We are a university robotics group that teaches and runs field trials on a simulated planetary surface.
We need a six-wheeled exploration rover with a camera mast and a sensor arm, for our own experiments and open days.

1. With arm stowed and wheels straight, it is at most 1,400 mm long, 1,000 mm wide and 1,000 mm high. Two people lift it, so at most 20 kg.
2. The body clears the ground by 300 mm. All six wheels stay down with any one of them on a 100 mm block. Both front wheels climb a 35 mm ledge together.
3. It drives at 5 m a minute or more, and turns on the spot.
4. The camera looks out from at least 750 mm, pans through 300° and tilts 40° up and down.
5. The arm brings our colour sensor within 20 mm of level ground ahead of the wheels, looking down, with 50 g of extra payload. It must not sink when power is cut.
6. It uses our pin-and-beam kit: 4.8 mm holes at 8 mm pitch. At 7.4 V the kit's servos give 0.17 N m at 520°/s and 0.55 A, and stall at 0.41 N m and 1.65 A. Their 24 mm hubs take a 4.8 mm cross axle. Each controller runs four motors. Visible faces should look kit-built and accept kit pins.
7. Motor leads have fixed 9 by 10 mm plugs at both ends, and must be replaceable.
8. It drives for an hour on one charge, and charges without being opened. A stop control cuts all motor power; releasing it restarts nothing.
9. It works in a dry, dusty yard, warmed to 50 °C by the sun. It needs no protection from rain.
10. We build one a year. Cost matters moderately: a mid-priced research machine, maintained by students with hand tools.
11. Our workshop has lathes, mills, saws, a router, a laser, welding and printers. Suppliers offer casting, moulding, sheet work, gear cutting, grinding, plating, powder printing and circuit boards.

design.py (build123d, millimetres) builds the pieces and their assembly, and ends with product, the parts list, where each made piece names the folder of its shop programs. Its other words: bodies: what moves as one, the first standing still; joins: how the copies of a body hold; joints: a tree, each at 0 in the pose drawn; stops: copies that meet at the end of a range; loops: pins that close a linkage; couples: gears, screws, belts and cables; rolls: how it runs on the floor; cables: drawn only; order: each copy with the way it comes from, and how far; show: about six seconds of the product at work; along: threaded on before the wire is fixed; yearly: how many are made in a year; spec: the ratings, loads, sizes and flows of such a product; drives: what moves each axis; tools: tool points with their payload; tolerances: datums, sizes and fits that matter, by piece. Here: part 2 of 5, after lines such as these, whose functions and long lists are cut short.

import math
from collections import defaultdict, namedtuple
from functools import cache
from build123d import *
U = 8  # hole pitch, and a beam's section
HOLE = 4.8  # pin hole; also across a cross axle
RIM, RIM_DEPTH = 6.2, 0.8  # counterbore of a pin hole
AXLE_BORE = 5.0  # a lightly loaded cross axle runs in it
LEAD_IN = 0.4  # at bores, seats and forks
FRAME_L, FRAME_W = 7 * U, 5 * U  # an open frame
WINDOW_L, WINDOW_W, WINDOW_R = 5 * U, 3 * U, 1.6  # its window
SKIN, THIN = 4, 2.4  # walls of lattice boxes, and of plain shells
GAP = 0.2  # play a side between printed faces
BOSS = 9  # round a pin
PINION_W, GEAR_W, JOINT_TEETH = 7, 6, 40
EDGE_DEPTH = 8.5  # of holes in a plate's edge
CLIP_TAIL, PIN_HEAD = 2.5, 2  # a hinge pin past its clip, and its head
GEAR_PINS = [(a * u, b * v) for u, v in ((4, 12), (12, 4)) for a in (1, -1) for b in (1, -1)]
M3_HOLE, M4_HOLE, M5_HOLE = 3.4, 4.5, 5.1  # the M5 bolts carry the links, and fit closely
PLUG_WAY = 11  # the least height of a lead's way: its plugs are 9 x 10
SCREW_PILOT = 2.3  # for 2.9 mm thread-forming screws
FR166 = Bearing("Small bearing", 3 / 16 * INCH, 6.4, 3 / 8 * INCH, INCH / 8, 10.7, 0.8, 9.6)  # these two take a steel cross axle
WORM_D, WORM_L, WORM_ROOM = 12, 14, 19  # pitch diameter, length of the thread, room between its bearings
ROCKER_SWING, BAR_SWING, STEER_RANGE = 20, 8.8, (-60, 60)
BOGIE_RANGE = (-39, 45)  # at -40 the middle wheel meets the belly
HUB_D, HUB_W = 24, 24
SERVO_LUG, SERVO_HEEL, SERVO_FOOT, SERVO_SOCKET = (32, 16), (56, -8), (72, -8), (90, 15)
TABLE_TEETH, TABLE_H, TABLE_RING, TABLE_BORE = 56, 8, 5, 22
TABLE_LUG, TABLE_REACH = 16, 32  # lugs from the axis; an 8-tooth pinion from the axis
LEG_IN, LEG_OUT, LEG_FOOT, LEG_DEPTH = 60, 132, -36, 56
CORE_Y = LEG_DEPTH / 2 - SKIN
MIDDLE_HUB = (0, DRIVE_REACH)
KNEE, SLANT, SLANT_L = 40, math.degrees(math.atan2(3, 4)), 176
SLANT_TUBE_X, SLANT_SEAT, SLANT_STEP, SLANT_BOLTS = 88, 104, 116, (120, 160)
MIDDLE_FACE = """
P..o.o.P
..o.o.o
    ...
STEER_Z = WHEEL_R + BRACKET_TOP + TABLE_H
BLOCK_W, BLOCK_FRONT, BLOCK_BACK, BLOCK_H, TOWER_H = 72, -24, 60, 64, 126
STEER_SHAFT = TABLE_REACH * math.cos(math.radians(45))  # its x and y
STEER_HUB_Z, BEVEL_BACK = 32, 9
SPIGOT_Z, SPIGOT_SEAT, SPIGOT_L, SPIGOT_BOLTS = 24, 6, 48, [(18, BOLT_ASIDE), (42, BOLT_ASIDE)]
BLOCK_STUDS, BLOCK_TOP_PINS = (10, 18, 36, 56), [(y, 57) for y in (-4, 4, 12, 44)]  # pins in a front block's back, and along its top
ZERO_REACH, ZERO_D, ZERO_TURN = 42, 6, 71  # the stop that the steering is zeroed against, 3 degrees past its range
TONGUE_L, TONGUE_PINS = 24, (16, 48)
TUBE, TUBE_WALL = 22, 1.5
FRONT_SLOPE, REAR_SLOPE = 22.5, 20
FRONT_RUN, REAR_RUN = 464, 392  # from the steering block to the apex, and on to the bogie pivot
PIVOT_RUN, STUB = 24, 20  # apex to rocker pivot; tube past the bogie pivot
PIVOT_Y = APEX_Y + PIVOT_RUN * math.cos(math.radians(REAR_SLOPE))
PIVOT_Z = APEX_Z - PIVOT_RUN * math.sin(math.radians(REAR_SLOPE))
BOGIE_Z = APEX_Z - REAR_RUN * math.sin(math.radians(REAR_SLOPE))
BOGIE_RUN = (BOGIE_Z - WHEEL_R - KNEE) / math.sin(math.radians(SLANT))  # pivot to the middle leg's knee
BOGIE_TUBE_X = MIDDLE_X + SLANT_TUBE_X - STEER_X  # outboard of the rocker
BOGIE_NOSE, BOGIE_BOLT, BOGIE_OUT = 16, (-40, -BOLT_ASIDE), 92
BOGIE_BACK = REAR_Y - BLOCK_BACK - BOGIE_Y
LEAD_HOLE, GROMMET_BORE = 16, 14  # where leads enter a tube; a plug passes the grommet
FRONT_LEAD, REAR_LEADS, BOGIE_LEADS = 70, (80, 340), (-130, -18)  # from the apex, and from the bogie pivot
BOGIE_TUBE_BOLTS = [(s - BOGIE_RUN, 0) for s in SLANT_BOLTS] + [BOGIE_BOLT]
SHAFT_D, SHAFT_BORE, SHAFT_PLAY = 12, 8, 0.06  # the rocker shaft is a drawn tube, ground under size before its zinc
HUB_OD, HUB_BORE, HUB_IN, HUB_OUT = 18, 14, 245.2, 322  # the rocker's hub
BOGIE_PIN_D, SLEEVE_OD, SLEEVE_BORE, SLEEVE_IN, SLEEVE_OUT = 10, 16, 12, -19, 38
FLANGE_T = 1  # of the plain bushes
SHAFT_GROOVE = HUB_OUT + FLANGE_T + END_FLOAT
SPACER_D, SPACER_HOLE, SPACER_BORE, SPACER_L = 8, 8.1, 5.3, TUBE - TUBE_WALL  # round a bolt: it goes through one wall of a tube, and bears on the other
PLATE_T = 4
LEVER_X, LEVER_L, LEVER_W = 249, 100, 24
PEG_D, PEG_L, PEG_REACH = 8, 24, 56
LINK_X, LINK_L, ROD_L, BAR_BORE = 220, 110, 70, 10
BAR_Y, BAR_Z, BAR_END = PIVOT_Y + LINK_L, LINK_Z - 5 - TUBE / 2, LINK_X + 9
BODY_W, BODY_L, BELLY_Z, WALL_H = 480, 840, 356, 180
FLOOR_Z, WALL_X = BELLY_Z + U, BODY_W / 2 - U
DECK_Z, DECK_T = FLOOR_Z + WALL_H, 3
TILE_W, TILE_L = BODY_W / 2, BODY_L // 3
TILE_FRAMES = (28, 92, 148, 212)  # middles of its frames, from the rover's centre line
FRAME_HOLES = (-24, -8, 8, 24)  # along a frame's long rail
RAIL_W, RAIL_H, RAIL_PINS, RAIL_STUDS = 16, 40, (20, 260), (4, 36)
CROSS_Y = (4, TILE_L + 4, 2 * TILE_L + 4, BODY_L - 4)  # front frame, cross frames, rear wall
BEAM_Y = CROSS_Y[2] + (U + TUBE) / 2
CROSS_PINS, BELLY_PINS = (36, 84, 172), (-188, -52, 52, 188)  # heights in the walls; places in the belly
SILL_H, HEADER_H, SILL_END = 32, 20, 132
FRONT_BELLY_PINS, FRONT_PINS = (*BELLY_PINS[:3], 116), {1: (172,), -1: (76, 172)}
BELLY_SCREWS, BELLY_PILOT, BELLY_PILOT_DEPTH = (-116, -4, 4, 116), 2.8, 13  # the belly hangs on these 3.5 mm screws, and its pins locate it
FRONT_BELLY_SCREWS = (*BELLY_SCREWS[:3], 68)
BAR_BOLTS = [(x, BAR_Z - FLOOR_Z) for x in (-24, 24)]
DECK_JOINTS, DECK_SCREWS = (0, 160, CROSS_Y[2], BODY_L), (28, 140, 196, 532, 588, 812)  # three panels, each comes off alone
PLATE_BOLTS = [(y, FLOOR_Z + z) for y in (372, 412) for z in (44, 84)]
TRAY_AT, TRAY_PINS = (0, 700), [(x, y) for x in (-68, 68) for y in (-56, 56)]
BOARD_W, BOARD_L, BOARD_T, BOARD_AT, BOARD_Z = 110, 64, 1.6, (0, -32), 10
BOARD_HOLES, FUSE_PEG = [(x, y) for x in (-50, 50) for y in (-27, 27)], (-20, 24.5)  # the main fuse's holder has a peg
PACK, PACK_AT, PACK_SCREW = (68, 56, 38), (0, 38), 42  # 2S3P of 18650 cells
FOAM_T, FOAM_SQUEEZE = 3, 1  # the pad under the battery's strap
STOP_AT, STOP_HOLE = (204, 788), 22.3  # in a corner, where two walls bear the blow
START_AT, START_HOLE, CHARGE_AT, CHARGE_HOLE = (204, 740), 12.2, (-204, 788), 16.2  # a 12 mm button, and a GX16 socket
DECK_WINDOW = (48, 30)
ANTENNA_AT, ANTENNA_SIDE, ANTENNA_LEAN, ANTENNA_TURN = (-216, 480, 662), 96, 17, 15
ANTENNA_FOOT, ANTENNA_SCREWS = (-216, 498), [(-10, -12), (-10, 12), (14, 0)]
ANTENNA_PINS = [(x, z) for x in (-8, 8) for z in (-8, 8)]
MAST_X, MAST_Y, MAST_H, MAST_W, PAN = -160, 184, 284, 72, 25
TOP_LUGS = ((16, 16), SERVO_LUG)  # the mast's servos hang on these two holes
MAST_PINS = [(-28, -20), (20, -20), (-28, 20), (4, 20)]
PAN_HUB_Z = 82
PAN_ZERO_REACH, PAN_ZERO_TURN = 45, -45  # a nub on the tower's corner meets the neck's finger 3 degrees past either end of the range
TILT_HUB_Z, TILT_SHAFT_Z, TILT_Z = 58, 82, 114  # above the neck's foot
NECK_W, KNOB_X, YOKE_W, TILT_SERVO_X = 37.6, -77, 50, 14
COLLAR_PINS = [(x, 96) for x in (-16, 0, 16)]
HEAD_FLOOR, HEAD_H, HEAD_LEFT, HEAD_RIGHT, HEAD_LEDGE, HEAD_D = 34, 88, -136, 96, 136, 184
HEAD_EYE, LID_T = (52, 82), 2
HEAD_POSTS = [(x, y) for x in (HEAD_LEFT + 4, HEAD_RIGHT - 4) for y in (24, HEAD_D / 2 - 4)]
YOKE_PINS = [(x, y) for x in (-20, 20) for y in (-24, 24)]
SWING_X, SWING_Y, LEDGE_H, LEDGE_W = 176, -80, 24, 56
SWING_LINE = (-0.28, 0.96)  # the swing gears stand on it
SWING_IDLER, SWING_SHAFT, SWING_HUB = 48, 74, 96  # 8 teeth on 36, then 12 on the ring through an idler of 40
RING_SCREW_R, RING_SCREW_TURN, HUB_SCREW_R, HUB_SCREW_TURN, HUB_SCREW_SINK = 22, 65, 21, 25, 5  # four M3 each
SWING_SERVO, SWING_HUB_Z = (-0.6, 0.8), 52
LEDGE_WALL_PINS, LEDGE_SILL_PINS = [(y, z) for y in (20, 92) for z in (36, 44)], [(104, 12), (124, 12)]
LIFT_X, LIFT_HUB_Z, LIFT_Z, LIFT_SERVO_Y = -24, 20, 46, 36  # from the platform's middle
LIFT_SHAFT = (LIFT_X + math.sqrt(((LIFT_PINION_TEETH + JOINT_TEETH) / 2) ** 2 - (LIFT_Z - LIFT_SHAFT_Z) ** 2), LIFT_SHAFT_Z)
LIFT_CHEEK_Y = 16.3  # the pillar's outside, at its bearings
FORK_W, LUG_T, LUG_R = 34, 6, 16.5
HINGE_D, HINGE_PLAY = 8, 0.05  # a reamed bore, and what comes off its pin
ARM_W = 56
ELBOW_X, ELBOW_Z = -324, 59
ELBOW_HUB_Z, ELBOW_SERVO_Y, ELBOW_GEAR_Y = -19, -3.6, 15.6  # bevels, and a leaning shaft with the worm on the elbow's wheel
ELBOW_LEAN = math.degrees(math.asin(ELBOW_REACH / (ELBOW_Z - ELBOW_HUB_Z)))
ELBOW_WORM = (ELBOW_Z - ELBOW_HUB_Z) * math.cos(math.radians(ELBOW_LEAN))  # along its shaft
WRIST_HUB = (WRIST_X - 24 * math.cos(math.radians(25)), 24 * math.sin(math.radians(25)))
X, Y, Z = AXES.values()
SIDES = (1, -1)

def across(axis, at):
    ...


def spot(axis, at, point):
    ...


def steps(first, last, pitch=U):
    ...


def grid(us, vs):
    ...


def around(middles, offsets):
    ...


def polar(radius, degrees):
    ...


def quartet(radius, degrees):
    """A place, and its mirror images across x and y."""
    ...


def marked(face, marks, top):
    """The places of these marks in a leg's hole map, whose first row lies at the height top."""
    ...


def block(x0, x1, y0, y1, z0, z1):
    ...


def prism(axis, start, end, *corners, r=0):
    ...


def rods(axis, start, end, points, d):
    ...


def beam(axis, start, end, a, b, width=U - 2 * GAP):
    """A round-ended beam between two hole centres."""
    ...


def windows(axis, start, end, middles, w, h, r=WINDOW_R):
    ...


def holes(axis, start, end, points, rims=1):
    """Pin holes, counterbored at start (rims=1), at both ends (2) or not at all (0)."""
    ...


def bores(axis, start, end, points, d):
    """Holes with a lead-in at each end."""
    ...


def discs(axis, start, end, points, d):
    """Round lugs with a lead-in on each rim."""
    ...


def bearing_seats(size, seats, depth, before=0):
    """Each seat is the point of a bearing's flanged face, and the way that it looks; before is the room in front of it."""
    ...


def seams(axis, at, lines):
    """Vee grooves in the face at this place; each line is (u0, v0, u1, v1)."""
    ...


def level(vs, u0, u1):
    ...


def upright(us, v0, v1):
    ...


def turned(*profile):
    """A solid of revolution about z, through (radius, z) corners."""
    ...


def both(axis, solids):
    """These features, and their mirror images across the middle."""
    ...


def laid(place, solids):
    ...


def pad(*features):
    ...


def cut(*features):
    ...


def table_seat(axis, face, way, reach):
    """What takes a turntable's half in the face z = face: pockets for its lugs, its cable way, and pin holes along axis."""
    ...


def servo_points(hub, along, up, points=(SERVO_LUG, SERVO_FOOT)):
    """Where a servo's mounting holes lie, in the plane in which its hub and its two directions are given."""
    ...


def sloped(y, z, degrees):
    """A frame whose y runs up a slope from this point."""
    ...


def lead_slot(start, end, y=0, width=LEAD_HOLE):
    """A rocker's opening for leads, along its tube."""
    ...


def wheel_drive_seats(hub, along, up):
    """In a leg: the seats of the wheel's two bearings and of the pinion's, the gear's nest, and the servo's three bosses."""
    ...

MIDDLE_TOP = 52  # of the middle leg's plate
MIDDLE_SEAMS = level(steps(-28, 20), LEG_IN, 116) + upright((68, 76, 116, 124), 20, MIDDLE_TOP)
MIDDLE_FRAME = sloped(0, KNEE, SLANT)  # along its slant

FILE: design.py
def middle_leg(hand):
    """It is built along its slant, as it lies in the printer."""
    half, along = LEG_DEPTH / 2, polar(1, SLANT)
    inner, tube = LEG_IN + U, TUBE / 2 + GAP
    pins = marked(MIDDLE_FACE, "P", MIDDLE_TOP - 4)
    bolts = grid(SLANT_BOLTS, [0])
    with BuildPart() as leg:
        pad(prism("y", -CORE_Y, half, (LEG_IN, LEG_FOOT), (116, LEG_FOOT), (116, -28), (LEG_OUT, -12), (LEG_OUT, MIDDLE_TOP), (LEG_IN, MIDDLE_TOP)))
        pad(laid(MIDDLE_FRAME, block(inner, LEG_OUT, -8, SLANT_SEAT, -half, half) + block(inner, SLANT_STEP, SLANT_SEAT, SLANT_L, -half, half)))
        cut(block(LEG_IN, LEG_OUT, -2 * half, -CORE_Y, LEG_FOOT, 2 * KNEE))
        cut(prism("y", -CORE_Y, half - THIN, (LEG_IN + THIN, LEG_FOOT + THIN), (113.6, LEG_FOOT + THIN), (113.6, -27), (LEG_OUT - THIN, -11), (LEG_OUT - THIN, MIDDLE_TOP - THIN), (LEG_IN + THIN, MIDDLE_TOP - THIN)))
        cut(laid(MIDDLE_FRAME, block(inner + THIN, LEG_OUT - THIN, -8, SLANT_SEAT - 3, THIN - half, half - THIN)))
        cut(laid(MIDDLE_FRAME, block(inner + THIN, SLANT_STEP - THIN, SLANT_SEAT, SLANT_L - THIN, THIN - half, half - THIN)))
        pad(windows("y", -CORE_Y, -CORE_Y + 10, pins[2:], U, U, 0), block(LEG_IN, 76, -CORE_Y, -CORE_Y + 10, 42, MIDDLE_TOP), block(124, LEG_OUT, -CORE_Y, -CORE_Y + 10, 42, MIDDLE_TOP))
        socket = block(inner, SLANT_TUBE_X + tube + 3, SLANT_SEAT - 3, SLANT_L, -tube - 3, tube + 3)
        rails = block(inner + 1, 75, 8, SLANT_L - 16, half, half + 5) + block(117, 125, 8, SLANT_SEAT, half, half + 5) + block(108, SLANT_STEP, SLANT_SEAT, SLANT_L - 16, half, half + 5)
        pad(laid(MIDDLE_FRAME, socket + rails))
        wheel_drive_seats(MIDDLE_HUB, along, (-along[1], along[0]))
        ways = block(75, 117, -30, SLANT_SEAT - 3, half - 12, half + 6) + block(86, 104, SLANT_SEAT + 4, SLANT_L - 20, half - THIN, half)  # the servo goes in here
        ways += block(SLANT_TUBE_X - tube, SLANT_TUBE_X + tube, SLANT_SEAT, SLANT_L, -tube, tube) + rods("x", inner, LEG_OUT, bolts, M4_HOLE)
        ways += rods("x", inner, SLANT_TUBE_X - tube - 3, bolts, 15) + rods("x", SLANT_STEP - THIN, SLANT_STEP, bolts, 12)
        ways += prism("x", SLANT_TUBE_X - tube, SLANT_TUBE_X + tube, (SLANT_L - 1, -tube), (SLANT_L, -tube - 1), (SLANT_L, tube + 1), (SLANT_L - 1, tube))  # lead-ins
        ways += prism("z", -tube, tube, (SLANT_TUBE_X - tube, SLANT_L - 1), (SLANT_TUBE_X + tube, SLANT_L - 1), (SLANT_TUBE_X + tube + 1, SLANT_L), (SLANT_TUBE_X - tube - 1, SLANT_L))
        cut(laid(MIDDLE_FRAME, ways))
        face = holes("z", half + 5, half - THIN, grid([121], steps(16, SLANT_SEAT - U)) + grid([112], steps(112, 152))) + holes("z", half, half - THIN, grid([80], steps(112, 168)), 0)
        face += windows("x", inner, inner + THIN, grid((44, 78), [0]), WINDOW_W, WINDOW_L) + holes("x", inner, inner + THIN, grid(steps(104, 168, 16), (-20, 20)), 0)
        face += holes("x", LEG_OUT, LEG_OUT - THIN, grid((8, 40), [-12]) + grid(steps(8, 88, 16), [20]), 0)
        face += windows("z", -half, THIN - half, [(96, 36), (92, 140)], 32, WINDOW_W)
        cut(laid(MIDDLE_FRAME, face), holes("y", -CORE_Y, -CORE_Y + 9, pins, 0), holes("y", half, half - THIN, grid(steps(72, 104), steps(-24, 8)), 0))
        add(MIDDLE_FRAME.inverse() * leg.part.solid(), mode=Mode.REPLACE)
        if hand < 0:
            mirror(about=Plane.YZ, mode=Mode.REPLACE)
    return leg.part


@cache
def make_left_middle_leg():
    return middle_leg(1)


@cache
def make_right_middle_leg():
    return middle_leg(-1)


@cache
def make_middle_plate():
    """It serves either side, turned over."""
    with BuildPart() as plate:
        with BuildSketch(Plane.XY.offset(-SKIN / 2)):
            Polygon((LEG_IN, LEG_FOOT), (116, LEG_FOOT), (116, -28), (LEG_OUT, -12), (LEG_OUT, MIDDLE_TOP), (LEG_IN, MIDDLE_TOP), align=None)
        extrude(amount=SKIN)
        cut(prism("z", -SKIN, SKIN, (116, 11.5), (116, -17), (123.5, -9.5), (123.5, 11.5), r=WINDOW_R))
        cut(holes("z", SKIN / 2, -SKIN / 2, marked(MIDDLE_FACE, "oP", MIDDLE_TOP - 4), 2), both("z", seams("z", SKIN / 2, MIDDLE_SEAMS)))
    return plate.part


STEER_MOUNTS = servo_points((STEER_SHAFT, STEER_HUB_Z), (0, 1), (1, 0))
SPIGOT_FRAME = sloped(BLOCK_BACK, SPIGOT_Z, FRONT_SLOPE)


def steering_block():
    """The block of stacked beams over a corner wheel, and the stepped tower that carries its servo."""
    half, hub, step = BLOCK_W / 2, HUB_W / 2, 48
    rows = (12, 28, 44)
    pad(prism("x", -half, half, (BLOCK_FRONT, 0), (BLOCK_BACK, 0), (BLOCK_BACK, BLOCK_H), (-12, BLOCK_H), (-12, step), (BLOCK_FRONT, step)))
    cut(prism("x", SKIN - half, half - SKIN, (BLOCK_FRONT + 3, 3), (BLOCK_BACK - SKIN, 3), (BLOCK_BACK - SKIN, BLOCK_H - THIN), (-9, BLOCK_H - THIN), (-9, step - THIN), (BLOCK_FRONT + 3, step - THIN)))
    pad(block(-half, half, -14, 14, 0, 10), rods("z", 0, STEER_HUB_Z - BEVEL_BACK - GAP, [(STEER_SHAFT, STEER_SHAFT)], 12))
    pad(*(beam("y", BLOCK_FRONT - SKIN, BLOCK_FRONT, (4 - half, z), (half - 4, z)) for z in rows))
    pad(block(-hub, hub, -14, -8, step, TOWER_H), block(-20, 20, -13, -8, step, TOWER_H - U), block(-hub, hub, -8, 8, TOWER_H - 3, TOWER_H))
    pad(*(block(a, b, -8, 18.6, BLOCK_H, TOWER_H - 10) for a, b in ((-20, -hub), (hub + 2 * GAP, 20))), both("x", beam("x", 20, 28, (-16, step), (-16, 86))))
    pad(both("x", rods("x", 5, 20, [(-15, 74)], 7.4) + rods("x", 14, half, [(-16, 57)], 7.4)))
    pad(rods("x", -20, -hub, STEER_MOUNTS[:1], BOSS), both("x", rods("z", -ZERO_D, 0, [polar(ZERO_REACH, ZERO_TURN)], ZERO_D)))
    cut(block(-hub, half - 5, 10.4, 44, BLOCK_H - THIN, BLOCK_H), table_seat("x", 0, 1, half), rods("z", 0, STEER_HUB_Z, [(STEER_SHAFT, STEER_SHAFT)], AXLE_BORE))
    cut(
        both("x", windows("x", half - SKIN, half, [(-4, 28)], WINDOW_W, 32) + windows("x", half - SKIN, half, [(38, 32)], WINDOW_W, WINDOW_L)),
        both("x", holes("x", half, half - SKIN, grid((13, 21, 55), (20, 28, 36, 44)) + grid(steps(-4, 44), [57]) + grid(steps(20, 44), [7])) + holes("x", 20, hub, grid([-2], steps(72, 104)))),
        holes("y", BLOCK_FRONT - SKIN, BLOCK_FRONT + 3, grid(steps(4 - half, half - 4), rows)),
        holes("x", -20, -hub, STEER_MOUNTS[1:]) + holes("x", -half, -hub, STEER_MOUNTS[:1], 0),
        windows("y", -14, -8, grid([0], (84, 92)), 7, 5, 0),
        both("x", windows("y", -13, -8, [(16, 66)], 6, 7, 0)),
    )
    joints = steps(U - half, half - U)
    cut(seams("y", BLOCK_FRONT, [line for z in (0, 16, 32) for line in upright(joints, z, z + 8.2)]), seams("y", -14, upright((-4, 4), step, TOWER_H)))


@cache
def make_front_steering_block():
    plug = TUBE / 2 - TUBE_WALL - 0.15
    with BuildPart() as front:
        pad(laid(SPIGOT_FRAME, block(-13, 13, -8, SPIGOT_SEAT, -13, 13)))
        tip = SPIGOT_SEAT + SPIGOT_L
        pad(laid(SPIGOT_FRAME, prism("z", -plug, plug, (-plug, 0), (plug, 0), (plug, tip - 1), (plug - 1, tip), (1 - plug, tip), (-plug, tip - 1))))  # plugs the tube
        steering_block()
        cut(laid(SPIGOT_FRAME, rods("x", -13, 13, SPIGOT_BOLTS, M4_HOLE) + block(-6, 6, -12, tip, 1 - PLUG_WAY, 1)))  # bolts, and a channel for the leads
        cut(laid(SPIGOT_FRAME, prism("x", -plug, plug, (tip - 1, plug), (tip, plug - 1), (tip, plug))), holes("y", BLOCK_BACK, BLOCK_BACK - SKIN, grid((-28, 28), BLOCK_STUDS), 0))
    return front.part


@cache
def make_rear_steering_block():
    half, low, high = BLOCK_W / 2 - SKIN - GAP, SKIN + GAP, BLOCK_H - SKIN - GAP
    with BuildPart() as rear:
        steering_block()
        pad(block(-half, half, BLOCK_BACK, BLOCK_BACK + TONGUE_L, low, high))  # goes into the bogie beam
        cut(block(SKIN - half, half - SKIN, BLOCK_BACK - SKIN, BLOCK_BACK + TONGUE_L, low + 3, high - 3))
        cut(holes("x", -half, half, grid([BLOCK_BACK + TONGUE_L / 2], TONGUE_PINS), 0))
    return rear.part


# ======== Suspension. Tubes lie along y, with their pivots and bolts along x, or along z in the differential bar.

MITRE = (FRONT_SLOPE + REAR_SLOPE) / 2


def square_tube(start, end, start_mitre=0, end_mitre=0):
    """The mitres shorten its underside."""
    half = TUBE / 2
    a, b = half * math.tan(math.radians(start_mitre)), half * math.tan(math.radians(end_mitre))
    pad(prism("x", -half, half, (start + a, -half), (end - b, -half), (end + b, half), (start - a, half)))
    cut(windows("y", start - TUBE, end + TUBE, [(0, 0)], TUBE - 2 * TUBE_WALL, TUBE - 2 * TUBE_WALL, 0))


@cache
def make_rocker_front_tube():
    with BuildPart() as tube:
        square_tube(SPIGOT_SEAT, FRONT_RUN, end_mitre=MITRE)
        cut(rods("x", -TUBE, TUBE, SPIGOT_BOLTS, M4_HOLE), lead_slot(-TUBE, 0, FRONT_RUN - FRONT_LEAD))
    return tube.part


@cache
def make_rocker_rear_tube():
    with BuildPart() as tube:
        square_tube(0, REAR_RUN + STUB, start_mitre=MITRE)
        cut(rods("x", -TUBE, TUBE, [(PIVOT_RUN, 0)], HUB_OD), rods("x", -TUBE, TUBE, [(REAR_RUN, 0)], SLEEVE_OD))
        cut(*(lead_slot(0, TUBE, y) for y in REAR_LEADS))
    return tube.part


@cache
def make_bogie_tube():
    """The origin is the bogie pivot."""
    with BuildPart() as tube:
        square_tube(SLANT_SEAT - BOGIE_RUN, BOGIE_NOSE)
        cut(rods("x", 0, TUBE, BOGIE_TUBE_BOLTS, M4_HOLE), rods("x", -TUBE, 0, BOGIE_TUBE_BOLTS, SPACER_HOLE), rods("x", -TUBE, TUBE, [(0, 0)], BOGIE_PIN_D))
        cut(rods("z", 0, TUBE, grid([0], BOGIE_LEADS), LEAD_HOLE))
    return tube.part


@cache
def make_differential_bar():
    bolts = grid([0], (-LINK_X, LINK_X))
    with BuildPart() as bar:
        square_tube(-BAR_END, BAR_END)
        cut(rods("z", -TUBE, TUBE, [(0, 0)], BAR_BORE), rods("z", 0, TUBE, bolts, M5_HOLE), rods("z", -TUBE, 0, bolts, SPACER_HOLE))
    return bar.part


@cache
def make_bar_beam():
    """It takes the differential's thrust from the bar's bracket to the side walls."""
    bolts = [(x, 0) for x, _ in BAR_BOLTS]
    with BuildPart() as tube:
        square_tube(-BODY_W / 2, BODY_W / 2)
        cut(rods("x", -TUBE, 0, bolts, M4_HOLE), rods("x", 0, TUBE, bolts, SPACER_HOLE))
    return tube.part


@cache
def make_spacer():
    with BuildPart() as spacer:
        add(turned((SPACER_BORE / 2, 0), (SPACER_D / 2, 0), (SPACER_D / 2, SPACER_L - 0.3), (SPACER_D / 2 - 0.3, SPACER_L), (SPACER_BORE / 2, SPACER_L)))
    return spacer.part


def sleeve(outside, bore, length):
    r, b = outside / 2 - 0.02, bore / 2
    add(turned((b + 0.3, 0), (r - 0.3, 0), (r, 0.3), (r, length - 0.3), (r - 0.3, length), (b + 0.3, length), (b, length - 0.3), (b, 0.3)))


@cache
def make_rocker_hub():
    with BuildPart() as hub:
        sleeve(HUB_OD, HUB_BORE, HUB_OUT - HUB_IN)
    return hub.part


@cache
def make_bogie_sleeve():
    with BuildPart() as spacer:
        sleeve(SLEEVE_OD, SLEEVE_BORE, SLEEVE_OUT - SLEEVE_IN)
    return spacer.part


CLIPS = {HINGE_D: (6, 0.7), BOGIE_PIN_D: (8, 1), SHAFT_D: (10, 1.2)}  # shaft: groove and thickness of its E-clip, DIN 6799
HINGE_PINS = {  # diameter and grip
    "Short hinge pin": (HINGE_D, FORK_W + 2 * GEAR_W),
    "Hinge pin": (HINGE_D, ARM_W),
    "Elbow pin": (HINGE_D, ARM_W + 2 * U),
    "Bogie pin": (BOGIE_PIN_D, BOGIE_OUT - SLEEVE_IN + FLANGE_T),
}


def clip_end(d, groove_at, play=0):
    """The profile of a shaft's end, from the clip's groove outward."""
    groove, width = CLIPS[d]
    r, far = (d - play) / 2, groove_at + width + 0.1
    return [(r, groove_at), (groove / 2, groove_at), (groove / 2, far), (r, far), (r, far + CLIP_TAIL - 0.5), (r - 0.5, far + CLIP_TAIL), (0, far + CLIP_TAIL)]


def hinge_pin(name):
    """Its head bears on z = 0, and it points along +z."""
    d, grip = HINGE_PINS[name]
    with BuildPart() as pin:
        add(turned((0, -PIN_HEAD), (d / 2 + 1.5, -PIN_HEAD), (d / 2 + 1.5, 0), ((d - HINGE_PLAY) / 2, 0), *clip_end(d, grip + GAP, HINGE_PLAY)))
    return pin.part


@cache
def make_short_hinge_pin():
    return hinge_pin("Short hinge pin")


@cache
def make_hinge_pin():
    return hinge_pin("Hinge pin")


@cache
def make_elbow_pin():
    return hinge_pin("Elbow pin")


@cache
def make_bogie_pin():
    return hinge_pin("Bogie pin")


@cache
def make_rocker_shaft():
    end = [(max(r, SHAFT_BORE / 2), z) for r, z in clip_end(SHAFT_D, SHAFT_GROOVE, SHAFT_PLAY)]
    with BuildPart() as shaft:
        add(turned(*[(r, -z) for r, z in end[::-1]], *end))
    return shaft.part


@cache
def make_differential_lever():
    with BuildPart() as lever:
        with BuildSketch():
            Circle(HUB_OD / 2 + 7)
            with Locations((0, LEVER_L / 2)):
                SlotCenterToCenter(LEVER_L, LEVER_W, rotation=90)
            Circle((HUB_OD + GAP) / 2, mode=Mode.SUBTRACT)
            with Locations((0, LEVER_L)):
                Circle(M5_HOLE / 2, mode=Mode.SUBTRACT)
        extrude(amount=PLATE_T)
    return lever.part


def peg_places():
    """About the rocker pivot, in y and z: the lever's edges meet them at the ends of its swing."""
    aside = (LEVER_W + PEG_D) / 2 + 0.1
    y, z = polar(math.hypot(PEG_REACH, aside), 90 - ROCKER_SWING - math.degrees(math.atan2(aside, PEG_REACH)))
    return [(y, z), (-y, z)]


PLATE_HOLES = [(y - PIVOT_Y, z - PIVOT_Z) for y, z in PLATE_BOLTS]


@cache
def make_pivot_plate():
    with BuildPart() as plate:
        pad(prism("z", 0, PLATE_T, (-31, -32), (31, -32), (45, 57), (-45, 57), r=6))
        cut(windows("z", 0, PLATE_T, [(0, 37)], 40, 20, 4))
        with Locations((0, 0, PLATE_T)):
            CounterSinkHole(SHAFT_D / 2, SHAFT_D / 2 + LEAD_IN, counter_sink_angle=90)
        cut(rods("z", 0, PLATE_T, peg_places(), PEG_D), rods("z", 0, PLATE_T, PLATE_HOLES, M4_HOLE))
    return plate.part


BOGIE_FRAME = sloped(0, 0, SLANT)  # along the bogie's tube
BOGIE_LOW = STEER_Z - BOGIE_Z


def bogie_beam(hand):
    """The lattice beam from the bogie pivot, its origin, to the rear steering block."""
    half, low, high, neck, root = BLOCK_W / 2, BOGIE_LOW, BOGIE_LOW + BLOCK_H, BOGIE_BACK - TONGUE_L - 1, 30
    tube, lug = TUBE / 2, SLEEVE_OUT + FLANGE_T + GAP

    def taper(wall, start):
        ends = [(start, -12, BOGIE_OUT, -46), (neck, -half, half, low)]
        return [Solid.make_loft([across("y", y) * Wire.make_polygon([(a + wall, z + wall), (b - wall, z + wall), (b - wall, high - wall), (a + wall, high - wall)]) for y, a, b, z in ends], ruled=True)]

    with BuildPart() as bogie:
        pad(taper(0, root), block(-half, half, neck, BOGIE_BACK, low, high))
        pad(block(-tube, tube, 4, root + 1, -34, 26), block(-tube, lug, root - 6, root + 1, -34, high - 1))  # the jaws that stop the rocker's end
        pad(prism("x", lug, BOGIE_OUT, (-13, -22), (root + 1, -45), (root + 1, high), (20, 22), (-13, 22)))
        pad(laid(BOGIE_FRAME, beam("x", BOGIE_TUBE_X + tube, BOGIE_TUBE_X + tube + U, (BOGIE_BOLT[0], 0), (0, 0), TUBE)))
        cut(taper(THIN, root + SKIN), block(SKIN - half, half - SKIN, neck, BOGIE_BACK, low + SKIN, high - SKIN))
        for turn in BOGIE_RANGE:
            cut(laid(sloped(0, 0, -turn - REAR_SLOPE), block(-13, tube + 2, -2 * TUBE, STUB + 1, -tube, tube)))
        swing, first, last = math.hypot(STUB, tube) + 1, -BOGIE_RANGE[1] - REAR_SLOPE - 27, -BOGIE_RANGE[0] - REAR_SLOPE + 27
        cut(prism("x", -13, tube + 2, (0, 0), *(polar(swing, a) for a in steps(first, last, (last - first) / 10))))
        seat = block(BOGIE_TUBE_X - tube - GAP, BOGIE_TUBE_X + tube, -60, BOGIE_NOSE + GAP, -tube - GAP, 40) + block(lug, BOGIE_TUBE_X, -60, BOGIE_NOSE, 10, 40)
        cut(laid(BOGIE_FRAME, seat + rods("x", lug, BOGIE_OUT, [BOGIE_BOLT], M4_HOLE)))
        cut(bores("x", lug, BOGIE_TUBE_X - tube - GAP, [(0, 0)], BOGIE_PIN_D), bores("x", BOGIE_TUBE_X + tube, BOGIE_OUT, [(0, 0)], BOGIE_PIN_D))
        bays = steps(56, 152, 16)
        cut(
            windows("x", -half, BOGIE_OUT, grid(bays, [high - 23]), 11, 30),
            windows("z", low, high, [(34 - (y - 68) * 0.3, y) for y in (68, 104, 140)], WINDOW_L, WINDOW_W),
            both("x", holes("x", half, half - SKIN, grid([BOGIE_BACK - TONGUE_L / 2], [low + z for z in (16, 32, 48)]))),
            holes("y", -13, -5, grid((76, 86), (16, -18))),
            holes("x", BOGIE_OUT, BOGIE_OUT - 20, grid((12, 20), (-28, -20, -12, -4, 4)) + grid((-4, 4), (-18, 14))),
        )
        if hand < 0:
            mirror(about=Plane.YZ, mode=Mode.REPLACE)
    return bogie.part


@cache
def make_left_bogie_beam():
    return bogie_beam(1)


@cache
def make_right_bogie_beam():
    return bogie_beam(-1)


# ======== Body. Flat pieces lie on z = 0.

BELLY_XS = around(TILE_FRAMES, FRAME_HOLES)
WALL_BAYS, WALL_ROWS = steps(FRAME_L / 2, BODY_L - FRAME_L / 2, FRAME_L), steps(FRAME_W / 2, 140, FRAME_W)
RAIL_HOLES = (-16, 16)  # a frame's two long rails
TILE_ROWS, TILE_END_HOLES = steps(FRAME_W / 2, TILE_L - FRAME_W / 2, FRAME_W), around(TILE_FRAMES, (-16, 0, 16))
TILE_SEAMS = upright((56, 64, 120, 176, 184), 0, TILE_L) + [line for x in (0, 64, 120, 184) for line in level(steps(FRAME_W, TILE_L - FRAME_W, FRAME_W), x, x + FRAME_L)]
WALL_SEAMS = upright(steps(FRAME_L, BODY_L - FRAME_L, FRAME_L), 0, 160) + level(steps(FRAME_W, 160, FRAME_W), 0, BODY_L)
REAR_SEAMS = upright(steps(-224, 224, FRAME_L), 0, 160) + level(steps(FRAME_W, 160, FRAME_W), -WALL_X, WALL_X)
FRONT_SEAMS = upright(steps(-200, 120, FRAME_W), 12, SILL_H) + upright(steps(-200, 200, FRAME_W), WALL_H - HEADER_H, WALL_H) + level([WALL_H - 10], -WALL_X, WALL_X)


@cache
def make_belly_tile():
    """It lies with its underside up."""
    with BuildPart() as tile:
        Box(TILE_W, TILE_L, U, align=Align.MIN)
        cut(windows("z", 0, U, grid(TILE_FRAMES, TILE_ROWS), WINDOW_L, WINDOW_W), windows("z", 0, U, grid((60, 180), TILE_ROWS), U, WINDOW_W))
        cut(
            holes("z", 0, U, grid(BELLY_XS, around(TILE_ROWS, RAIL_HOLES)), 0),
            holes("y", 0, EDGE_DEPTH, grid(TILE_END_HOLES, [U / 2]), 0) + holes("y", TILE_L, TILE_L - EDGE_DEPTH, grid(TILE_END_HOLES, [U / 2]), 0),
            holes("x", TILE_W, TILE_W - EDGE_DEPTH, grid(TILE_ROWS, [U / 2]), 0),
            seams("z", U, TILE_SEAMS),
        )
    return tile.part


@cache
def make_side_rail():
    """The skirt that ties a belly tile to the wall; x outward from the wall."""
    bays = steps(FRAME_L / 2, TILE_L - FRAME_L / 2, FRAME_L)
    with BuildPart() as rail:
        Box(RAIL_W, TILE_L, RAIL_H, align=Align.MIN)
        cut(windows("x", SKIN, RAIL_W, grid(bays, [RAIL_H / 2]), FRAME_L - U, RAIL_H - 11))
        pad(block(0, RAIL_W, 0, U, 0, RAIL_H), block(0, RAIL_W, TILE_L - U, TILE_L, 0, RAIL_H))
        cut(windows("x", 0, SKIN, grid(bays, [26]), WINDOW_L, 14), holes("x", SKIN, 0, grid(RAIL_PINS, (4, 12)), 0), windows("x", SKIN, RAIL_W, grid(RAIL_PINS, [6]), 5.4, 9.4, 2.6))
        cut(holes("y", 0, U, grid([8], steps(12, 28))), holes("y", TILE_L, TILE_L - U, grid([8], steps(12, 28))), holes("x", 0, RAIL_W, grid((4, TILE_L - 4), RAIL_STUDS), 0))
    return rail.part


@cache
def make_side_wall():
    """x runs from the front, y up."""
    pivot, beam_end = (PIVOT_Y, PIVOT_Z - FLOOR_Z), (BEAM_Y, BAR_Z - FLOOR_Z)
    slot, pegs = (PIVOT_Y, pivot[1] + LEVER_L - 3), [(PIVOT_Y + y, pivot[1] + z) for y, z in peg_places()]
    openings = [(pivot, SHAFT_D, SHAFT_D), (slot, 82, 19), (beam_end, TUBE + GAP, TUBE + 4), *((peg, PEG_D, PEG_D) for peg in pegs)]

    def clear(points, width, height):
        """Those that leave a wall round every opening."""
        return [p for p in points if all(abs(p[0] - x) > (w + width) / 2 + 3 or abs(p[1] - y) > (h + height) / 2 + 3 for (x, y), w, h in openings)]

    with BuildPart() as wall:
        Box(BODY_L, WALL_H, U, align=Align.MIN)
        cut(windows("z", 0, U, clear(grid(WALL_BAYS, WALL_ROWS), WINDOW_L, WINDOW_W), WINDOW_L, WINDOW_W), *(windows("z", 0, U, [at], w, h) for at, w, h in openings[1:3]))
        cut(
            rods("z", -1, U + 1, clear(grid(around(WALL_BAYS, FRAME_HOLES), around(WALL_ROWS, RAIL_HOLES) + [WALL_H - U]), HOLE, HOLE), HOLE),
            rods("z", 0, U, [pivot], SHAFT_D + 0.5) + rods("z", 0, U, pegs, PEG_D),
            rods("y", WALL_H - EDGE_DEPTH, WALL_H, grid(DECK_SCREWS, [U / 2]), SCREW_PILOT),
            seams("z", 0, WALL_SEAMS) + seams("z", U, WALL_SEAMS),
        )
    return wall.part


def edge_holes(belly, screws, sides):
    """In a cross frame's edges, for the pins and screws from the belly, and the pins from each wall."""
    found = holes("y", 0, EDGE_DEPTH, grid(belly, [U / 2]), 0) + rods("y", 0, BELLY_PILOT_DEPTH, grid(screws, [U / 2]), BELLY_PILOT)
    for side, heights in sides.items():
        found += holes("x", side * WALL_X, side * (WALL_X - EDGE_DEPTH), grid(heights, [U / 2]), 0)
    return found


@cache
def make_front_frame():
    """Sill, header and two posts; the shoulder ledge ends the sill."""
    header, frames = WALL_H - HEADER_H, [s * c for s in SIDES for c in TILE_FRAMES]
    bays = steps(-220, 100, FRAME_W)
    with BuildPart() as frame:
        pad(block(-WALL_X, SILL_END, 0, SILL_H, 0, U), block(-WALL_X, WALL_X, header, WALL_H, 0, U))
        pad(block(-208, -200, SILL_H, header, 0, U), block(-WALL_X, -208, 72, 80, 0, U), block(-32, 8, SILL_H, header, 0, U))
        fillet([e for e in frame.edges().filter_by(Axis.Z) if 0 < e.center().Y < WALL_H and abs(e.center().X) < 220 and e.center().X != SILL_END], WINDOW_R)
        cut(windows("z", 0, U, [(x, 2) for x in around(frames, (-12, 12)) if -220 < x < 112], 16, 12), windows("z", 0, U, grid((-180, -60, 60), [2]), U, 12))
        cut(windows("z", 0, U, grid(bays[1:], [20]), WINDOW_W, U), windows("z", 0, U, [(-218, 20)], 20, U), windows("z", 0, U, grid([-12], (64, 124)), WINDOW_W, WINDOW_L))
        points = grid(around(bays, (-U, 0, U)), [SILL_H - 4]) + grid(around(steps(-220, 220, FRAME_W), (-U, 0, U)), [header + 4])
        points += grid((-204, -28, 4), steps(44, 148, 16)) + LEDGE_SILL_PINS
        cut(holes("z", 0, U, points, 0), edge_holes(FRONT_BELLY_PINS, FRONT_BELLY_SCREWS, FRONT_PINS), seams("z", U, FRONT_SEAMS))
    return frame.part


@cache
def make_cross_frame():
    with BuildPart() as frame:
        Box(2 * WALL_X, WALL_H, U, align=(Align.CENTER, Align.MIN, Align.MIN))
        cut(both("x", windows("z", 0, U, [(84, WALL_H / 2 + 2)], 100, 148, 6) + windows("z", 0, U, [(182, WALL_H / 2 + 2)], 76, 148, 6)))
        cut(windows("z", 0, U, [(0, 76)], 48, 116, 6))
        cut(holes("z", 0, U, grid(steps(-216, 216, 16), [WALL_H - 7]), 0), rods("z", 0, U, BAR_BOLTS, M4_HOLE), edge_holes(BELLY_PINS, BELLY_SCREWS, dict.fromkeys(SIDES, CROSS_PINS)))
    return frame.part


@cache
def make_rear_wall():
    bays = steps(-196, 196, FRAME_L)
    with BuildPart() as wall:
        Box(2 * WALL_X, WALL_H, U, align=(Align.CENTER, Align.MIN, Align.MIN))
        cut(windows("z", 0, U, grid(bays, WALL_ROWS[1:]), FRAME_L - U, WINDOW_W), windows("z", 0, U, grid(bays, [22]), WINDOW_L, 20))
        cut(holes("z", 0, U, grid(around(bays, FRAME_HOLES)[1:-1], around(WALL_ROWS, RAIL_HOLES)[1:] + [WALL_H - U]), 0), edge_holes(BELLY_PINS, BELLY_SCREWS, dict.fromkeys(SIDES, CROSS_PINS)))
        cut(seams("z", U, REAR_SEAMS))
    return wall.part


DECK_HOLES = grid([s * (WALL_X + U / 2) for s in SIDES], DECK_SCREWS)

ANTENNA_HOLES = [(ANTENNA_FOOT[0] + x, ANTENNA_FOOT[1] + y) for x, y in ANTENNA_SCREWS]


def deck_panel(number):
    start, end = DECK_JOINTS[number] + GAP, DECK_JOINTS[number + 1] - GAP
    solid = [((MAST_X, MAST_Y), 62), (STOP_AT, 40), (START_AT, 30), (CHARGE_AT, 40), (ANTENNA_FOOT, 40)]
    frames = grid([s * c for s in SIDES for c in TILE_FRAMES], [y for y in steps(FRAME_W / 2, BODY_L - FRAME_W / 2, FRAME_W) if start < y < end])
    frames = [f for f in frames if all(max(abs(f[0] - x), abs(f[1] - y)) > room for (x, y), room in solid)]
    # Pin holes lie on the ribs between the windows, but not over a cross frame, nor further out, where the differential's screws pass below
    rows = [y for y in steps(FRAME_W, BODY_L - FRAME_W, FRAME_W) if start + 5 < y < end - 5 and y != TILE_L]
    pins = [p for p in grid(steps(-208, 208), rows) if all(max(abs(p[0] - x), abs(p[1] - y)) > room - 18 for (x, y), room in solid)]
    with BuildPart() as panel:
        pad(windows("z", 0, DECK_T, [(0, (start + end) / 2)], BODY_W, end - start, 2))
        cut(
            windows("z", -1, U, [f for f in frames if abs(f[0]) < TILE_FRAMES[-1]], *DECK_WINDOW),
            windows("z", -1, U, [f for f in frames if abs(f[0]) == TILE_FRAMES[-1]], WINDOW_L, DECK_WINDOW[1]),
            windows("z", 0, DECK_T, [(MAST_X, MAST_Y + 1.5)], MAST_W + 0.8, MAST_W + 3.8, 0.3),
            rods("z", 0, DECK_T, [STOP_AT], STOP_HOLE) + rods("z", 0, DECK_T, [START_AT], START_HOLE) + rods("z", 0, DECK_T, [CHARGE_AT], CHARGE_HOLE),
            rods("z", 0, DECK_T, DECK_HOLES + ANTENNA_HOLES, 3.4),
            holes("z", 0, DECK_T, pins, 0),
        )
    return panel.part


@cache
def make_front_deck():
    return deck_panel(0)


@cache
def make_middle_deck():
    return deck_panel(1)


@cache
def make_rear_deck():
    return deck_panel(2)


@cache
def make_bar_bracket():
    """The clevis of the differential bar, about the bar's middle."""
    back, jaw = CROSS_Y[2] - U / 2 - BAR_Y, TUBE / 2 + FLANGE_T + GAP
    with BuildPart() as bracket:
        with BuildSketch():
            Polygon((-10, -11), (10, -11), (16, back), (-16, back), align=None)
        extrude(amount=23, both=True)
        cut(prism("x", -20, 20, (-11, -jaw - 1), (-10, -jaw), (back - 20, -jaw), (back - 20, jaw), (-10, jaw), (-11, jaw + 1)))
        pad(block(-32, 32, back - 6, back, -16, 16))
        cut(both("z", bores("z", jaw, 23, [(0, 0)], HINGE_D)), rods("y", back - 6, back, [(x, 0) for x, _ in BAR_BOLTS], M4_HOLE))
    return bracket.part


PACK_TOP = 3 + PACK[2] + FOAM_T - FOAM_SQUEEZE
PACK_SCREWS = [(PACK_AT[0] + s * PACK_SCREW, PACK_AT[1]) for s in SIDES]
BOARD_SCREWS = [(BOARD_AT[0] + x, BOARD_AT[1] + y) for x, y in BOARD_HOLES]


@cache
def make_power_tray():
    """It carries the power board and the battery."""
    with BuildPart() as tray:
        pad(windows("z", 0, U + 1, [(0, 2)], 146, 140, 6))
        cut(windows("z", 3, U + 1, [(0, 2)], 138, 132, 2))
        pad(rods("z", 0, U + 1, TRAY_PINS, BOSS))
        pad(windows("z", 0, 20, [PACK_AT], PACK[0] + 5.4, PACK[1] + 5.4, 3), rods("z", 0, BOARD_Z, BOARD_SCREWS, 6.5))
        pad(windows("z", 0, PACK_TOP, PACK_SCREWS, 12, 10, 2))
        cut(windows("z", 3, PACK_TOP, [PACK_AT], PACK[0] + 0.6, PACK[1] + 0.6, 0), windows("z", 0, 3, [BOARD_AT], 84, 44, 4), windows("z", 0, 3, [PACK_AT], 48, 28, 4))
        cut(holes("z", 0, U + 1, TRAY_PINS, 0), rods("z", 0, BOARD_Z, BOARD_SCREWS, SCREW_PILOT), rods("z", PACK_TOP - 10, PACK_TOP, PACK_SCREWS, SCREW_PILOT))
    return tray.part


@cache
def make_battery_strap():
    with BuildPart() as strap:
        with BuildSketch():
            SlotCenterToCenter(2 * PACK_SCREW, 16)
            with GridLocations(2 * PACK_SCREW, 0, 2, 1):
                Circle(1.7, mode=Mode.SUBTRACT)
        extrude(amount=DECK_T)
    return strap.part


@cache
def make_power_board():
    with BuildPart() as board:
        Box(BOARD_W, BOARD_L, BOARD_T, align=(Align.CENTER, Align.CENTER, Align.MIN))
        cut(rods("z", 0, BOARD_T, BOARD_HOLES, 3.2), rods("z", 0, BOARD_T, [FUSE_PEG], 2.4))
    return board.part


ANTENNA_FRAME = Pos(ANTENNA_AT) * Rot(0, 0, ANTENNA_TURN) * Rot(90 - ANTENNA_LEAN, 0, 0)  # z: the way it looks


@cache
def make_antenna_panel():
    rim = ANTENNA_SIDE * math.cos(math.radians(30)) - 5
    sector = [(x, rim - U * row) for row in (0, 1, 2, 5, 6) for x in steps(-4 * (9 - row), 4 * (9 - row))[(row > 3) : 10 - row - (row > 3)]]
    with BuildPart() as panel:
        with BuildSketch():
            RegularPolygon(ANTENNA_SIDE, 6)
            fillet(vertices(), 4)
        extrude(amount=DECK_T)
        one = holes("z", 0, DECK_T, sector, 0) + windows("z", 0, DECK_T, grid((-10, 10), [rim - 28]), 14, 10)
        cut(*(laid(Rot(0, 0, 60 * k), one) for k in range(6)), rods("z", 0, DECK_T, ANTENNA_PINS, 3.4))
    return panel.part


@cache
def make_antenna_post():
    face, height = Pos(*ANTENNA_FOOT, DECK_Z + DECK_T).inverse() * ANTENNA_FRAME, ANTENNA_AT[2] - DECK_Z - DECK_T
    with BuildPart() as post:
        pad(windows("z", 0, U, [(2, 0)], 34, 34, 4), windows("z", 0, height, [(0, 0)], 14, 14, 1), laid(face, windows("z", -16, 0, [(0, 0)], 26, 26, 3)))
        cut(holes("x", -7, 7, grid([0], steps(20, 84, 16)), 2), holes("y", -7, 7, grid([0], steps(28, 92, 16)), 2))
        cut(rods("z", 0, U, ANTENNA_SCREWS, SCREW_PILOT), laid(face, rods("z", -10, 0, ANTENNA_PINS, SCREW_PILOT)))
    return post.part


# ======== Mast

PAN_MOUNTS = servo_points((0, TABLE_REACH), (0, -1), (1, 0), TOP_LUGS)
PAN_SEAT = (0, TABLE_REACH, MAST_H), Z
TILT_MOUNTS = servo_points((0, TILT_HUB_Z), (1, 0), (0, -1), TOP_LUGS)


@cache
def make_mast_tower():
    """It stands on the belly and rises through the deck."""
    half, wall, shelf, foot = MAST_W / 2, 3, PAN_HUB_Z - HUB_W / 2, MAST_H - 56
    bays = (32, 140, 196)
    with BuildPart() as tower:
        steps_up = [(half, MAST_H - 10), (28, MAST_H - 10), (28, MAST_H - 5), (20, MAST_H - 5), (20, MAST_H)]
        pad(prism("y", -half, half, (-half, 0), (half, 0), *steps_up, *[(-x, z) for x, z in steps_up[::-1]]))
        cut(block(wall - half, half - wall, wall - half, half - wall, 0, MAST_H - 12))
        pad(*(block(x - 5, x + 5, y * 0.75, y * 1.75, 0, U + 1) for x, y in MAST_PINS), block(-half, half, -SKIN, half, shelf - 6, shelf))
        pad(rods("z", MAST_H - 12, MAST_H, [(0, TABLE_REACH)], 15), rods("z", MAST_H - 10, MAST_H, [polar(PAN_ZERO_REACH, PAN_ZERO_TURN)], ZERO_D - 1))
        cut(block(wall - half, half - wall + GAP * 3, -half, wall - half + 16, shelf - 9, PAN_HUB_Z + 21), block(-13, 13, 18, half, shelf, PAN_HUB_Z + 13))  # the pan servo
        cut(bearing_seats(FR166, [PAN_SEAT], 12), rods("z", shelf - 6, MAST_H - 12, [(0, TABLE_REACH)], 5.6), rods("y", half, half + 4, grid((-U, U), [MAST_H - U / 2]), RIM))
        cut(table_seat("y", MAST_H, -1, half), holes("z", 0, U + 1, MAST_PINS, 0), holes("z", shelf - 6, shelf, PAN_MOUNTS, 0))
        cut(
            both("x", windows("x", half - wall, half, grid([0], bays + (88,)), 44, WINDOW_L) + holes("x", half, half - wall, grid((-28, 28), steps(16, 208, 16)), 0)),
            windows("y", -half, wall - half, grid([0], bays), 44, WINDOW_L),
            both("x", windows("y", half - wall, half, grid([18], bays), 20, WINDOW_L)),
            holes("y", -half, wall - half, grid((-U, U), steps(foot + 12, foot + 36))),
            seams("y", -half, upright(steps(U - half, half - U), foot, MAST_H)),
            both("x", seams("x", half, upright(steps(U - half, half - U), foot, MAST_H))),
        )
    return tower.part


@cache
def make_mast_neck():
    """Two collars on a column; x runs along the tilt axis."""
    half, hub, low, top = NECK_W / 2, HUB_W / 2, TILT_HUB_Z + 2, TILT_Z - 14
    gear, seat, finger = -YOKE_W / 2 - GEAR_W / 2, TILT_SERVO_X - HUB_W / 2, PAN_ZERO_TURN + 180 - PAN
    with BuildPart() as neck:
        pad(windows("z", 0, 40, [(0, 0)], 56, 56, 2), block(-56, 36, -32, 32, low, top))
        cut(block(-25.6, 25.6, -25.6, 25.6, 10, 40 - THIN), block(THIN - 56, 36 - THIN, THIN - 32, 32 - THIN, low + THIN, top))
        pad(block(-half, half, -16, 16, 38, TILT_Z), discs("x", -half, half, [(0, TILT_Z)], 31.6), block(-24, 28, -16, 16, 38, low), block(-10, 28, 0, 36.5, 36, 48))
        pad(block(gear - 7, gear - PINION_W / 2 - GAP, -32, 32, low, TILT_SHAFT_Z + 6), rods("x", gear + PINION_W / 2 + GAP, -half, [(0, TILT_SHAFT_Z)], BOSS))
        pad(rods("x", KNOB_X + PINION_W / 2 + GAP, -56, [(0, TILT_SHAFT_Z)], 12), block(-70, -54, -4, 4, TILT_HUB_Z - 4, TILT_SHAFT_Z - 2))
        pad(beam("x", -66, -58, (-14, TILT_HUB_Z - 4), (14, TILT_HUB_Z - 4)), beam("y", -32, 4, (-54, TILT_HUB_Z - 6), (-46, TILT_HUB_Z - 6)), block(-52, -46, -24, -16, 52, low))
        pad(beam("z", 0, U, polar(26, finger), polar(PAN_ZERO_REACH, finger)), rods("z", -TABLE_H - 4.5, 0, [polar(PAN_ZERO_REACH, finger)], ZERO_D))
        cut(block(seat, seat + HUB_W + 3 * GAP, -hub - 0.4, 40, 36, TILT_HUB_Z + 12.5), block(-hub, hub, -12, 16, TILT_HUB_Z + 6, TILT_Z - 14))
        cut(table_seat("x", 0, 1, 28), rods("x", KNOB_X, seat, grid([0], (TILT_HUB_Z, TILT_SHAFT_Z)), AXLE_BORE), bores("x", -half, half, [(0, TILT_Z)], HINGE_D))
        cut(holes("x", -28, seat, TILT_MOUNTS, 0), windows("y", -32, THIN - 32, [(8, 80)], 38, WINDOW_W), windows("y", 25, 28, [(-4, 20)], 24, 14))  # the last takes the leads
        cut(
            holes("y", -28, -25.6, grid((-24, -8, 0, 8, 24), steps(14, 30)), 0),
            holes("y", -32, THIN - 32, COLLAR_PINS + [(32, 96)] + grid([-24], (68, 92)) + grid((-54, -46), [TILT_HUB_Z - 6]), 0),
            holes("y", -16, -hub, grid((-8, 8), steps(70, 94)) + grid((-16, -8), (46, 54)), 0),
            seams("y", -32, upright((-48, -40, -32, -20), low, top)),
            both("x", holes("x", 28, 20, grid((-24, 24), [U / 2]))),
            both("x", seams("x", 28, level(steps(U, 32), -26, 26))),
        )
    return neck.part


@cache
def make_head_yoke():
    half = YOKE_W / 2
    with BuildPart() as yoke:
        pad(block(-half, half, -30, 30, HEAD_FLOOR - U, HEAD_FLOOR))
        pad(both("x", discs("x", half - LUG_T, half, [(0, 0)], 2 * LUG_R) + prism("x", half - LUG_T, half, (-16, 0), (16, 0), (22, HEAD_FLOOR - U), (-22, HEAD_FLOOR - U))))
        cut(windows("z", HEAD_FLOOR - U, HEAD_FLOOR, [(2, 0)], 22, WINDOW_L), holes("z", HEAD_FLOOR, HEAD_FLOOR - U - 0.5, YOKE_PINS, 0))
        cut(both("x", bores("x", half - LUG_T, half, [(0, 0)], HINGE_D)), holes("x", -half, half, GEAR_PINS, 0))
    return yoke.part


HEAD_FIXINGS = [(x, s * y) for x, y in HEAD_POSTS for s in SIDES]
LID_SCREWS = [(x, y) for x, y in HEAD_FIXINGS if abs(y) > FRAME_W]


@cache
def make_head_floor():
    columns, rows = steps(HEAD_LEFT + 20, HEAD_RIGHT - 12, FRAME_W), (-FRAME_L, 0, FRAME_L)
    with BuildPart() as floor:
        pad(windows("z", 0, SKIN, [((HEAD_LEFT + HEAD_LEDGE) / 2, 0)], HEAD_LEDGE - HEAD_LEFT, HEAD_D, 2))
        cut(windows("z", 0, SKIN, grid(columns, rows), WINDOW_W, WINDOW_L), windows("z", 0, SKIN, grid([HEAD_LEDGE - 18], rows), 20, WINDOW_L))
        points = grid(around(columns, RAIL_HOLES) + [HEAD_LEDGE - 4], around(rows, FRAME_HOLES))
        cut(holes("z", 0, SKIN, sorted({*points, *HEAD_FIXINGS}), 0))
    return floor.part


def head_shell(side):
    """Half of the head's wall of stacked beams, standing on z = 0; side -1 is the front."""
    top, far = HEAD_H - SKIN, side * HEAD_D / 2
    posts, courses = [(x, side * y) for x, y in HEAD_POSTS], steps(4, top - U)
    pad(block(HEAD_LEFT, HEAD_RIGHT, 0, far, 0, top))
    cut(block(HEAD_LEFT + THIN, HEAD_RIGHT - THIN, 0, far - side * THIN, 0, top))
    pad(windows("z", 0, 10, posts, U, U, 0), windows("z", top - 10, top, [p for p in posts if p in LID_SCREWS], U, U, 0))
    cut(holes("z", 0, U + 0.5, posts, 0), rods("z", top - 10, top, [p for p in posts if p in LID_SCREWS], SCREW_PILOT))
    butts = [(x, z, x, z + U) for k, z in enumerate(courses) for x in (HEAD_LEFT + U, (-80, -24, -56, -32)[k % 4], HEAD_RIGHT - U)]
    ends = level(courses, 0, far) + [(y, z, y, z + U) for k, z in enumerate(courses) for y in [side * (16 + U * (k % 2))]]
    cut(seams("y", far, level(courses, HEAD_LEFT, HEAD_RIGHT) + butts), seams("x", HEAD_LEFT, ends), seams("x", HEAD_RIGHT, ends))
    tips = [(x, z + U) for x, z, _, _ in butts[::2] if z + U < top]  # the notches between round beam ends
    cut(windows("y", far, far - side, tips, 5, 1.4, 0), windows("y", far, far - side, [(x, z - 2.5) for x, z in tips], 1.4, 5, 0))
    cut(holes("y", far, far - side * THIN, grid(around(steps(HEAD_LEFT + 22, HEAD_RIGHT - 20, 38), (-U, 0, U)), [4]), 0))
    tips = [(y, z + U) for y, z, _, _ in ends[len(courses) :] if z + U < top] + [(far - side * U, z + U) for z in courses[1::2] if z + U < top]
    for x, way in ((HEAD_LEFT, 1), (HEAD_RIGHT, -1)):
        cut(windows("x", x, x + way, tips, 5, 1.4, 0), windows("x", x, x + way, [(y, z - 2.5) for y, z in tips], 1.4, 5, 0))
        cut(holes("x", x, x + way * THIN, grid([side * y for y in (8, 40, 56, 72)], [4]), 0))


@cache
def make_head_front():
    x, z = HEAD_EYE[0], HEAD_EYE[1] - HEAD_FLOOR - SKIN
    with BuildPart() as shell:
        head_shell(-1)
        cut(*(windows("y", -HEAD_D / 2, THIN - HEAD_D / 2, [(x, z)], U * n, U * (8 - n), 0) for n in (1, 3, 5, 7)))  # the stepped camera window
    return shell.part


@cache
def make_head_back():
    with BuildPart() as shell:
        head_shell(1)
    return shell.part


@cache
def make_head_lid():
    with BuildPart() as lid:
        pad(windows("z", 0, LID_T, [((HEAD_LEFT + HEAD_RIGHT) / 2, 0)], HEAD_RIGHT - HEAD_LEFT, HEAD_D, 2))
        cut(rods("z", 0, LID_T, LID_SCREWS, 3.4), holes("z", 0, LID_T, grid(steps(HEAD_LEFT + 12, HEAD_RIGHT - 12), steps(-80, 80, FRAME_W)), 0))
    return lid.part


# ======== Arm

SWING_GEARS = [(d * SWING_LINE[0], d * SWING_LINE[1]) for d in (SWING_IDLER, SWING_SHAFT, SWING_HUB)]
SWING_UP = (SWING_SERVO[1], -SWING_SERVO[0])
SWING_MOUNTS = servo_points(SWING_GEARS[2], SWING_SERVO, SWING_UP)
SWING_LOW, SWING_HIGH, SWING_SLOT = LEDGE_H - 9.3, LEDGE_H + 3.9, 7.8  # the two planes of the swing gears; the lower runs in a slot, the upper under the platform
SWING_SEATS = [[((*place, LEDGE_H), Z), ((*place, 0), -Z)] for place in SWING_GEARS[:2]]
SWING_HUB_SEAT = (*SWING_GEARS[2], SWING_LOW - SWING_SLOT / 2), Z
RING_SCREWS, HUB_SCREWS = quartet(RING_SCREW_R, RING_SCREW_TURN), quartet(HUB_SCREW_R, HUB_SCREW_TURN)
LIFT_MOUNTS = servo_points((LIFT_X, LIFT_HUB_Z), (1, 0), (0, 1), (SERVO_HEEL, SERVO_FOOT))
LIFT_WORM_SEATS = [((LIFT_SHAFT[0] - s * WORM_ROOM / 2, 0, LIFT_HUB_Z), X * s) for s in SIDES]
LIFT_SHAFT_SEATS, LIFT_HUB_SEATS = ([(spot("y", s * LIFT_CHEEK_Y, place), Y * s) for s in SIDES] for place in (LIFT_SHAFT, (LIFT_X, LIFT_HUB_Z)))
ELBOW_MOUNTS = servo_points((ELBOW_X, ELBOW_HUB_Z), (1, 0), (0, 1))
ELBOW_HUB_SEAT = (ELBOW_X, ARM_W / 2, ELBOW_HUB_Z), Y
WORM_FRAME = Pos(ELBOW_X, ELBOW_GEAR_Y, ELBOW_HUB_Z) * Rot(0, ELBOW_LEAN, 0)  # from the bevels' apex, z up the elbow's worm shaft
ELBOW_WORM_SEATS = [((0, 0, ELBOW_WORM - s * WORM_ROOM / 2), Z * s) for s in SIDES]
ELBOW_BEVEL_SEAT = (0, 0, BEVEL_BACK + 5), Z
WRIST_MOUNTS = servo_points(WRIST_HUB, (-1, 0), (0, -1))
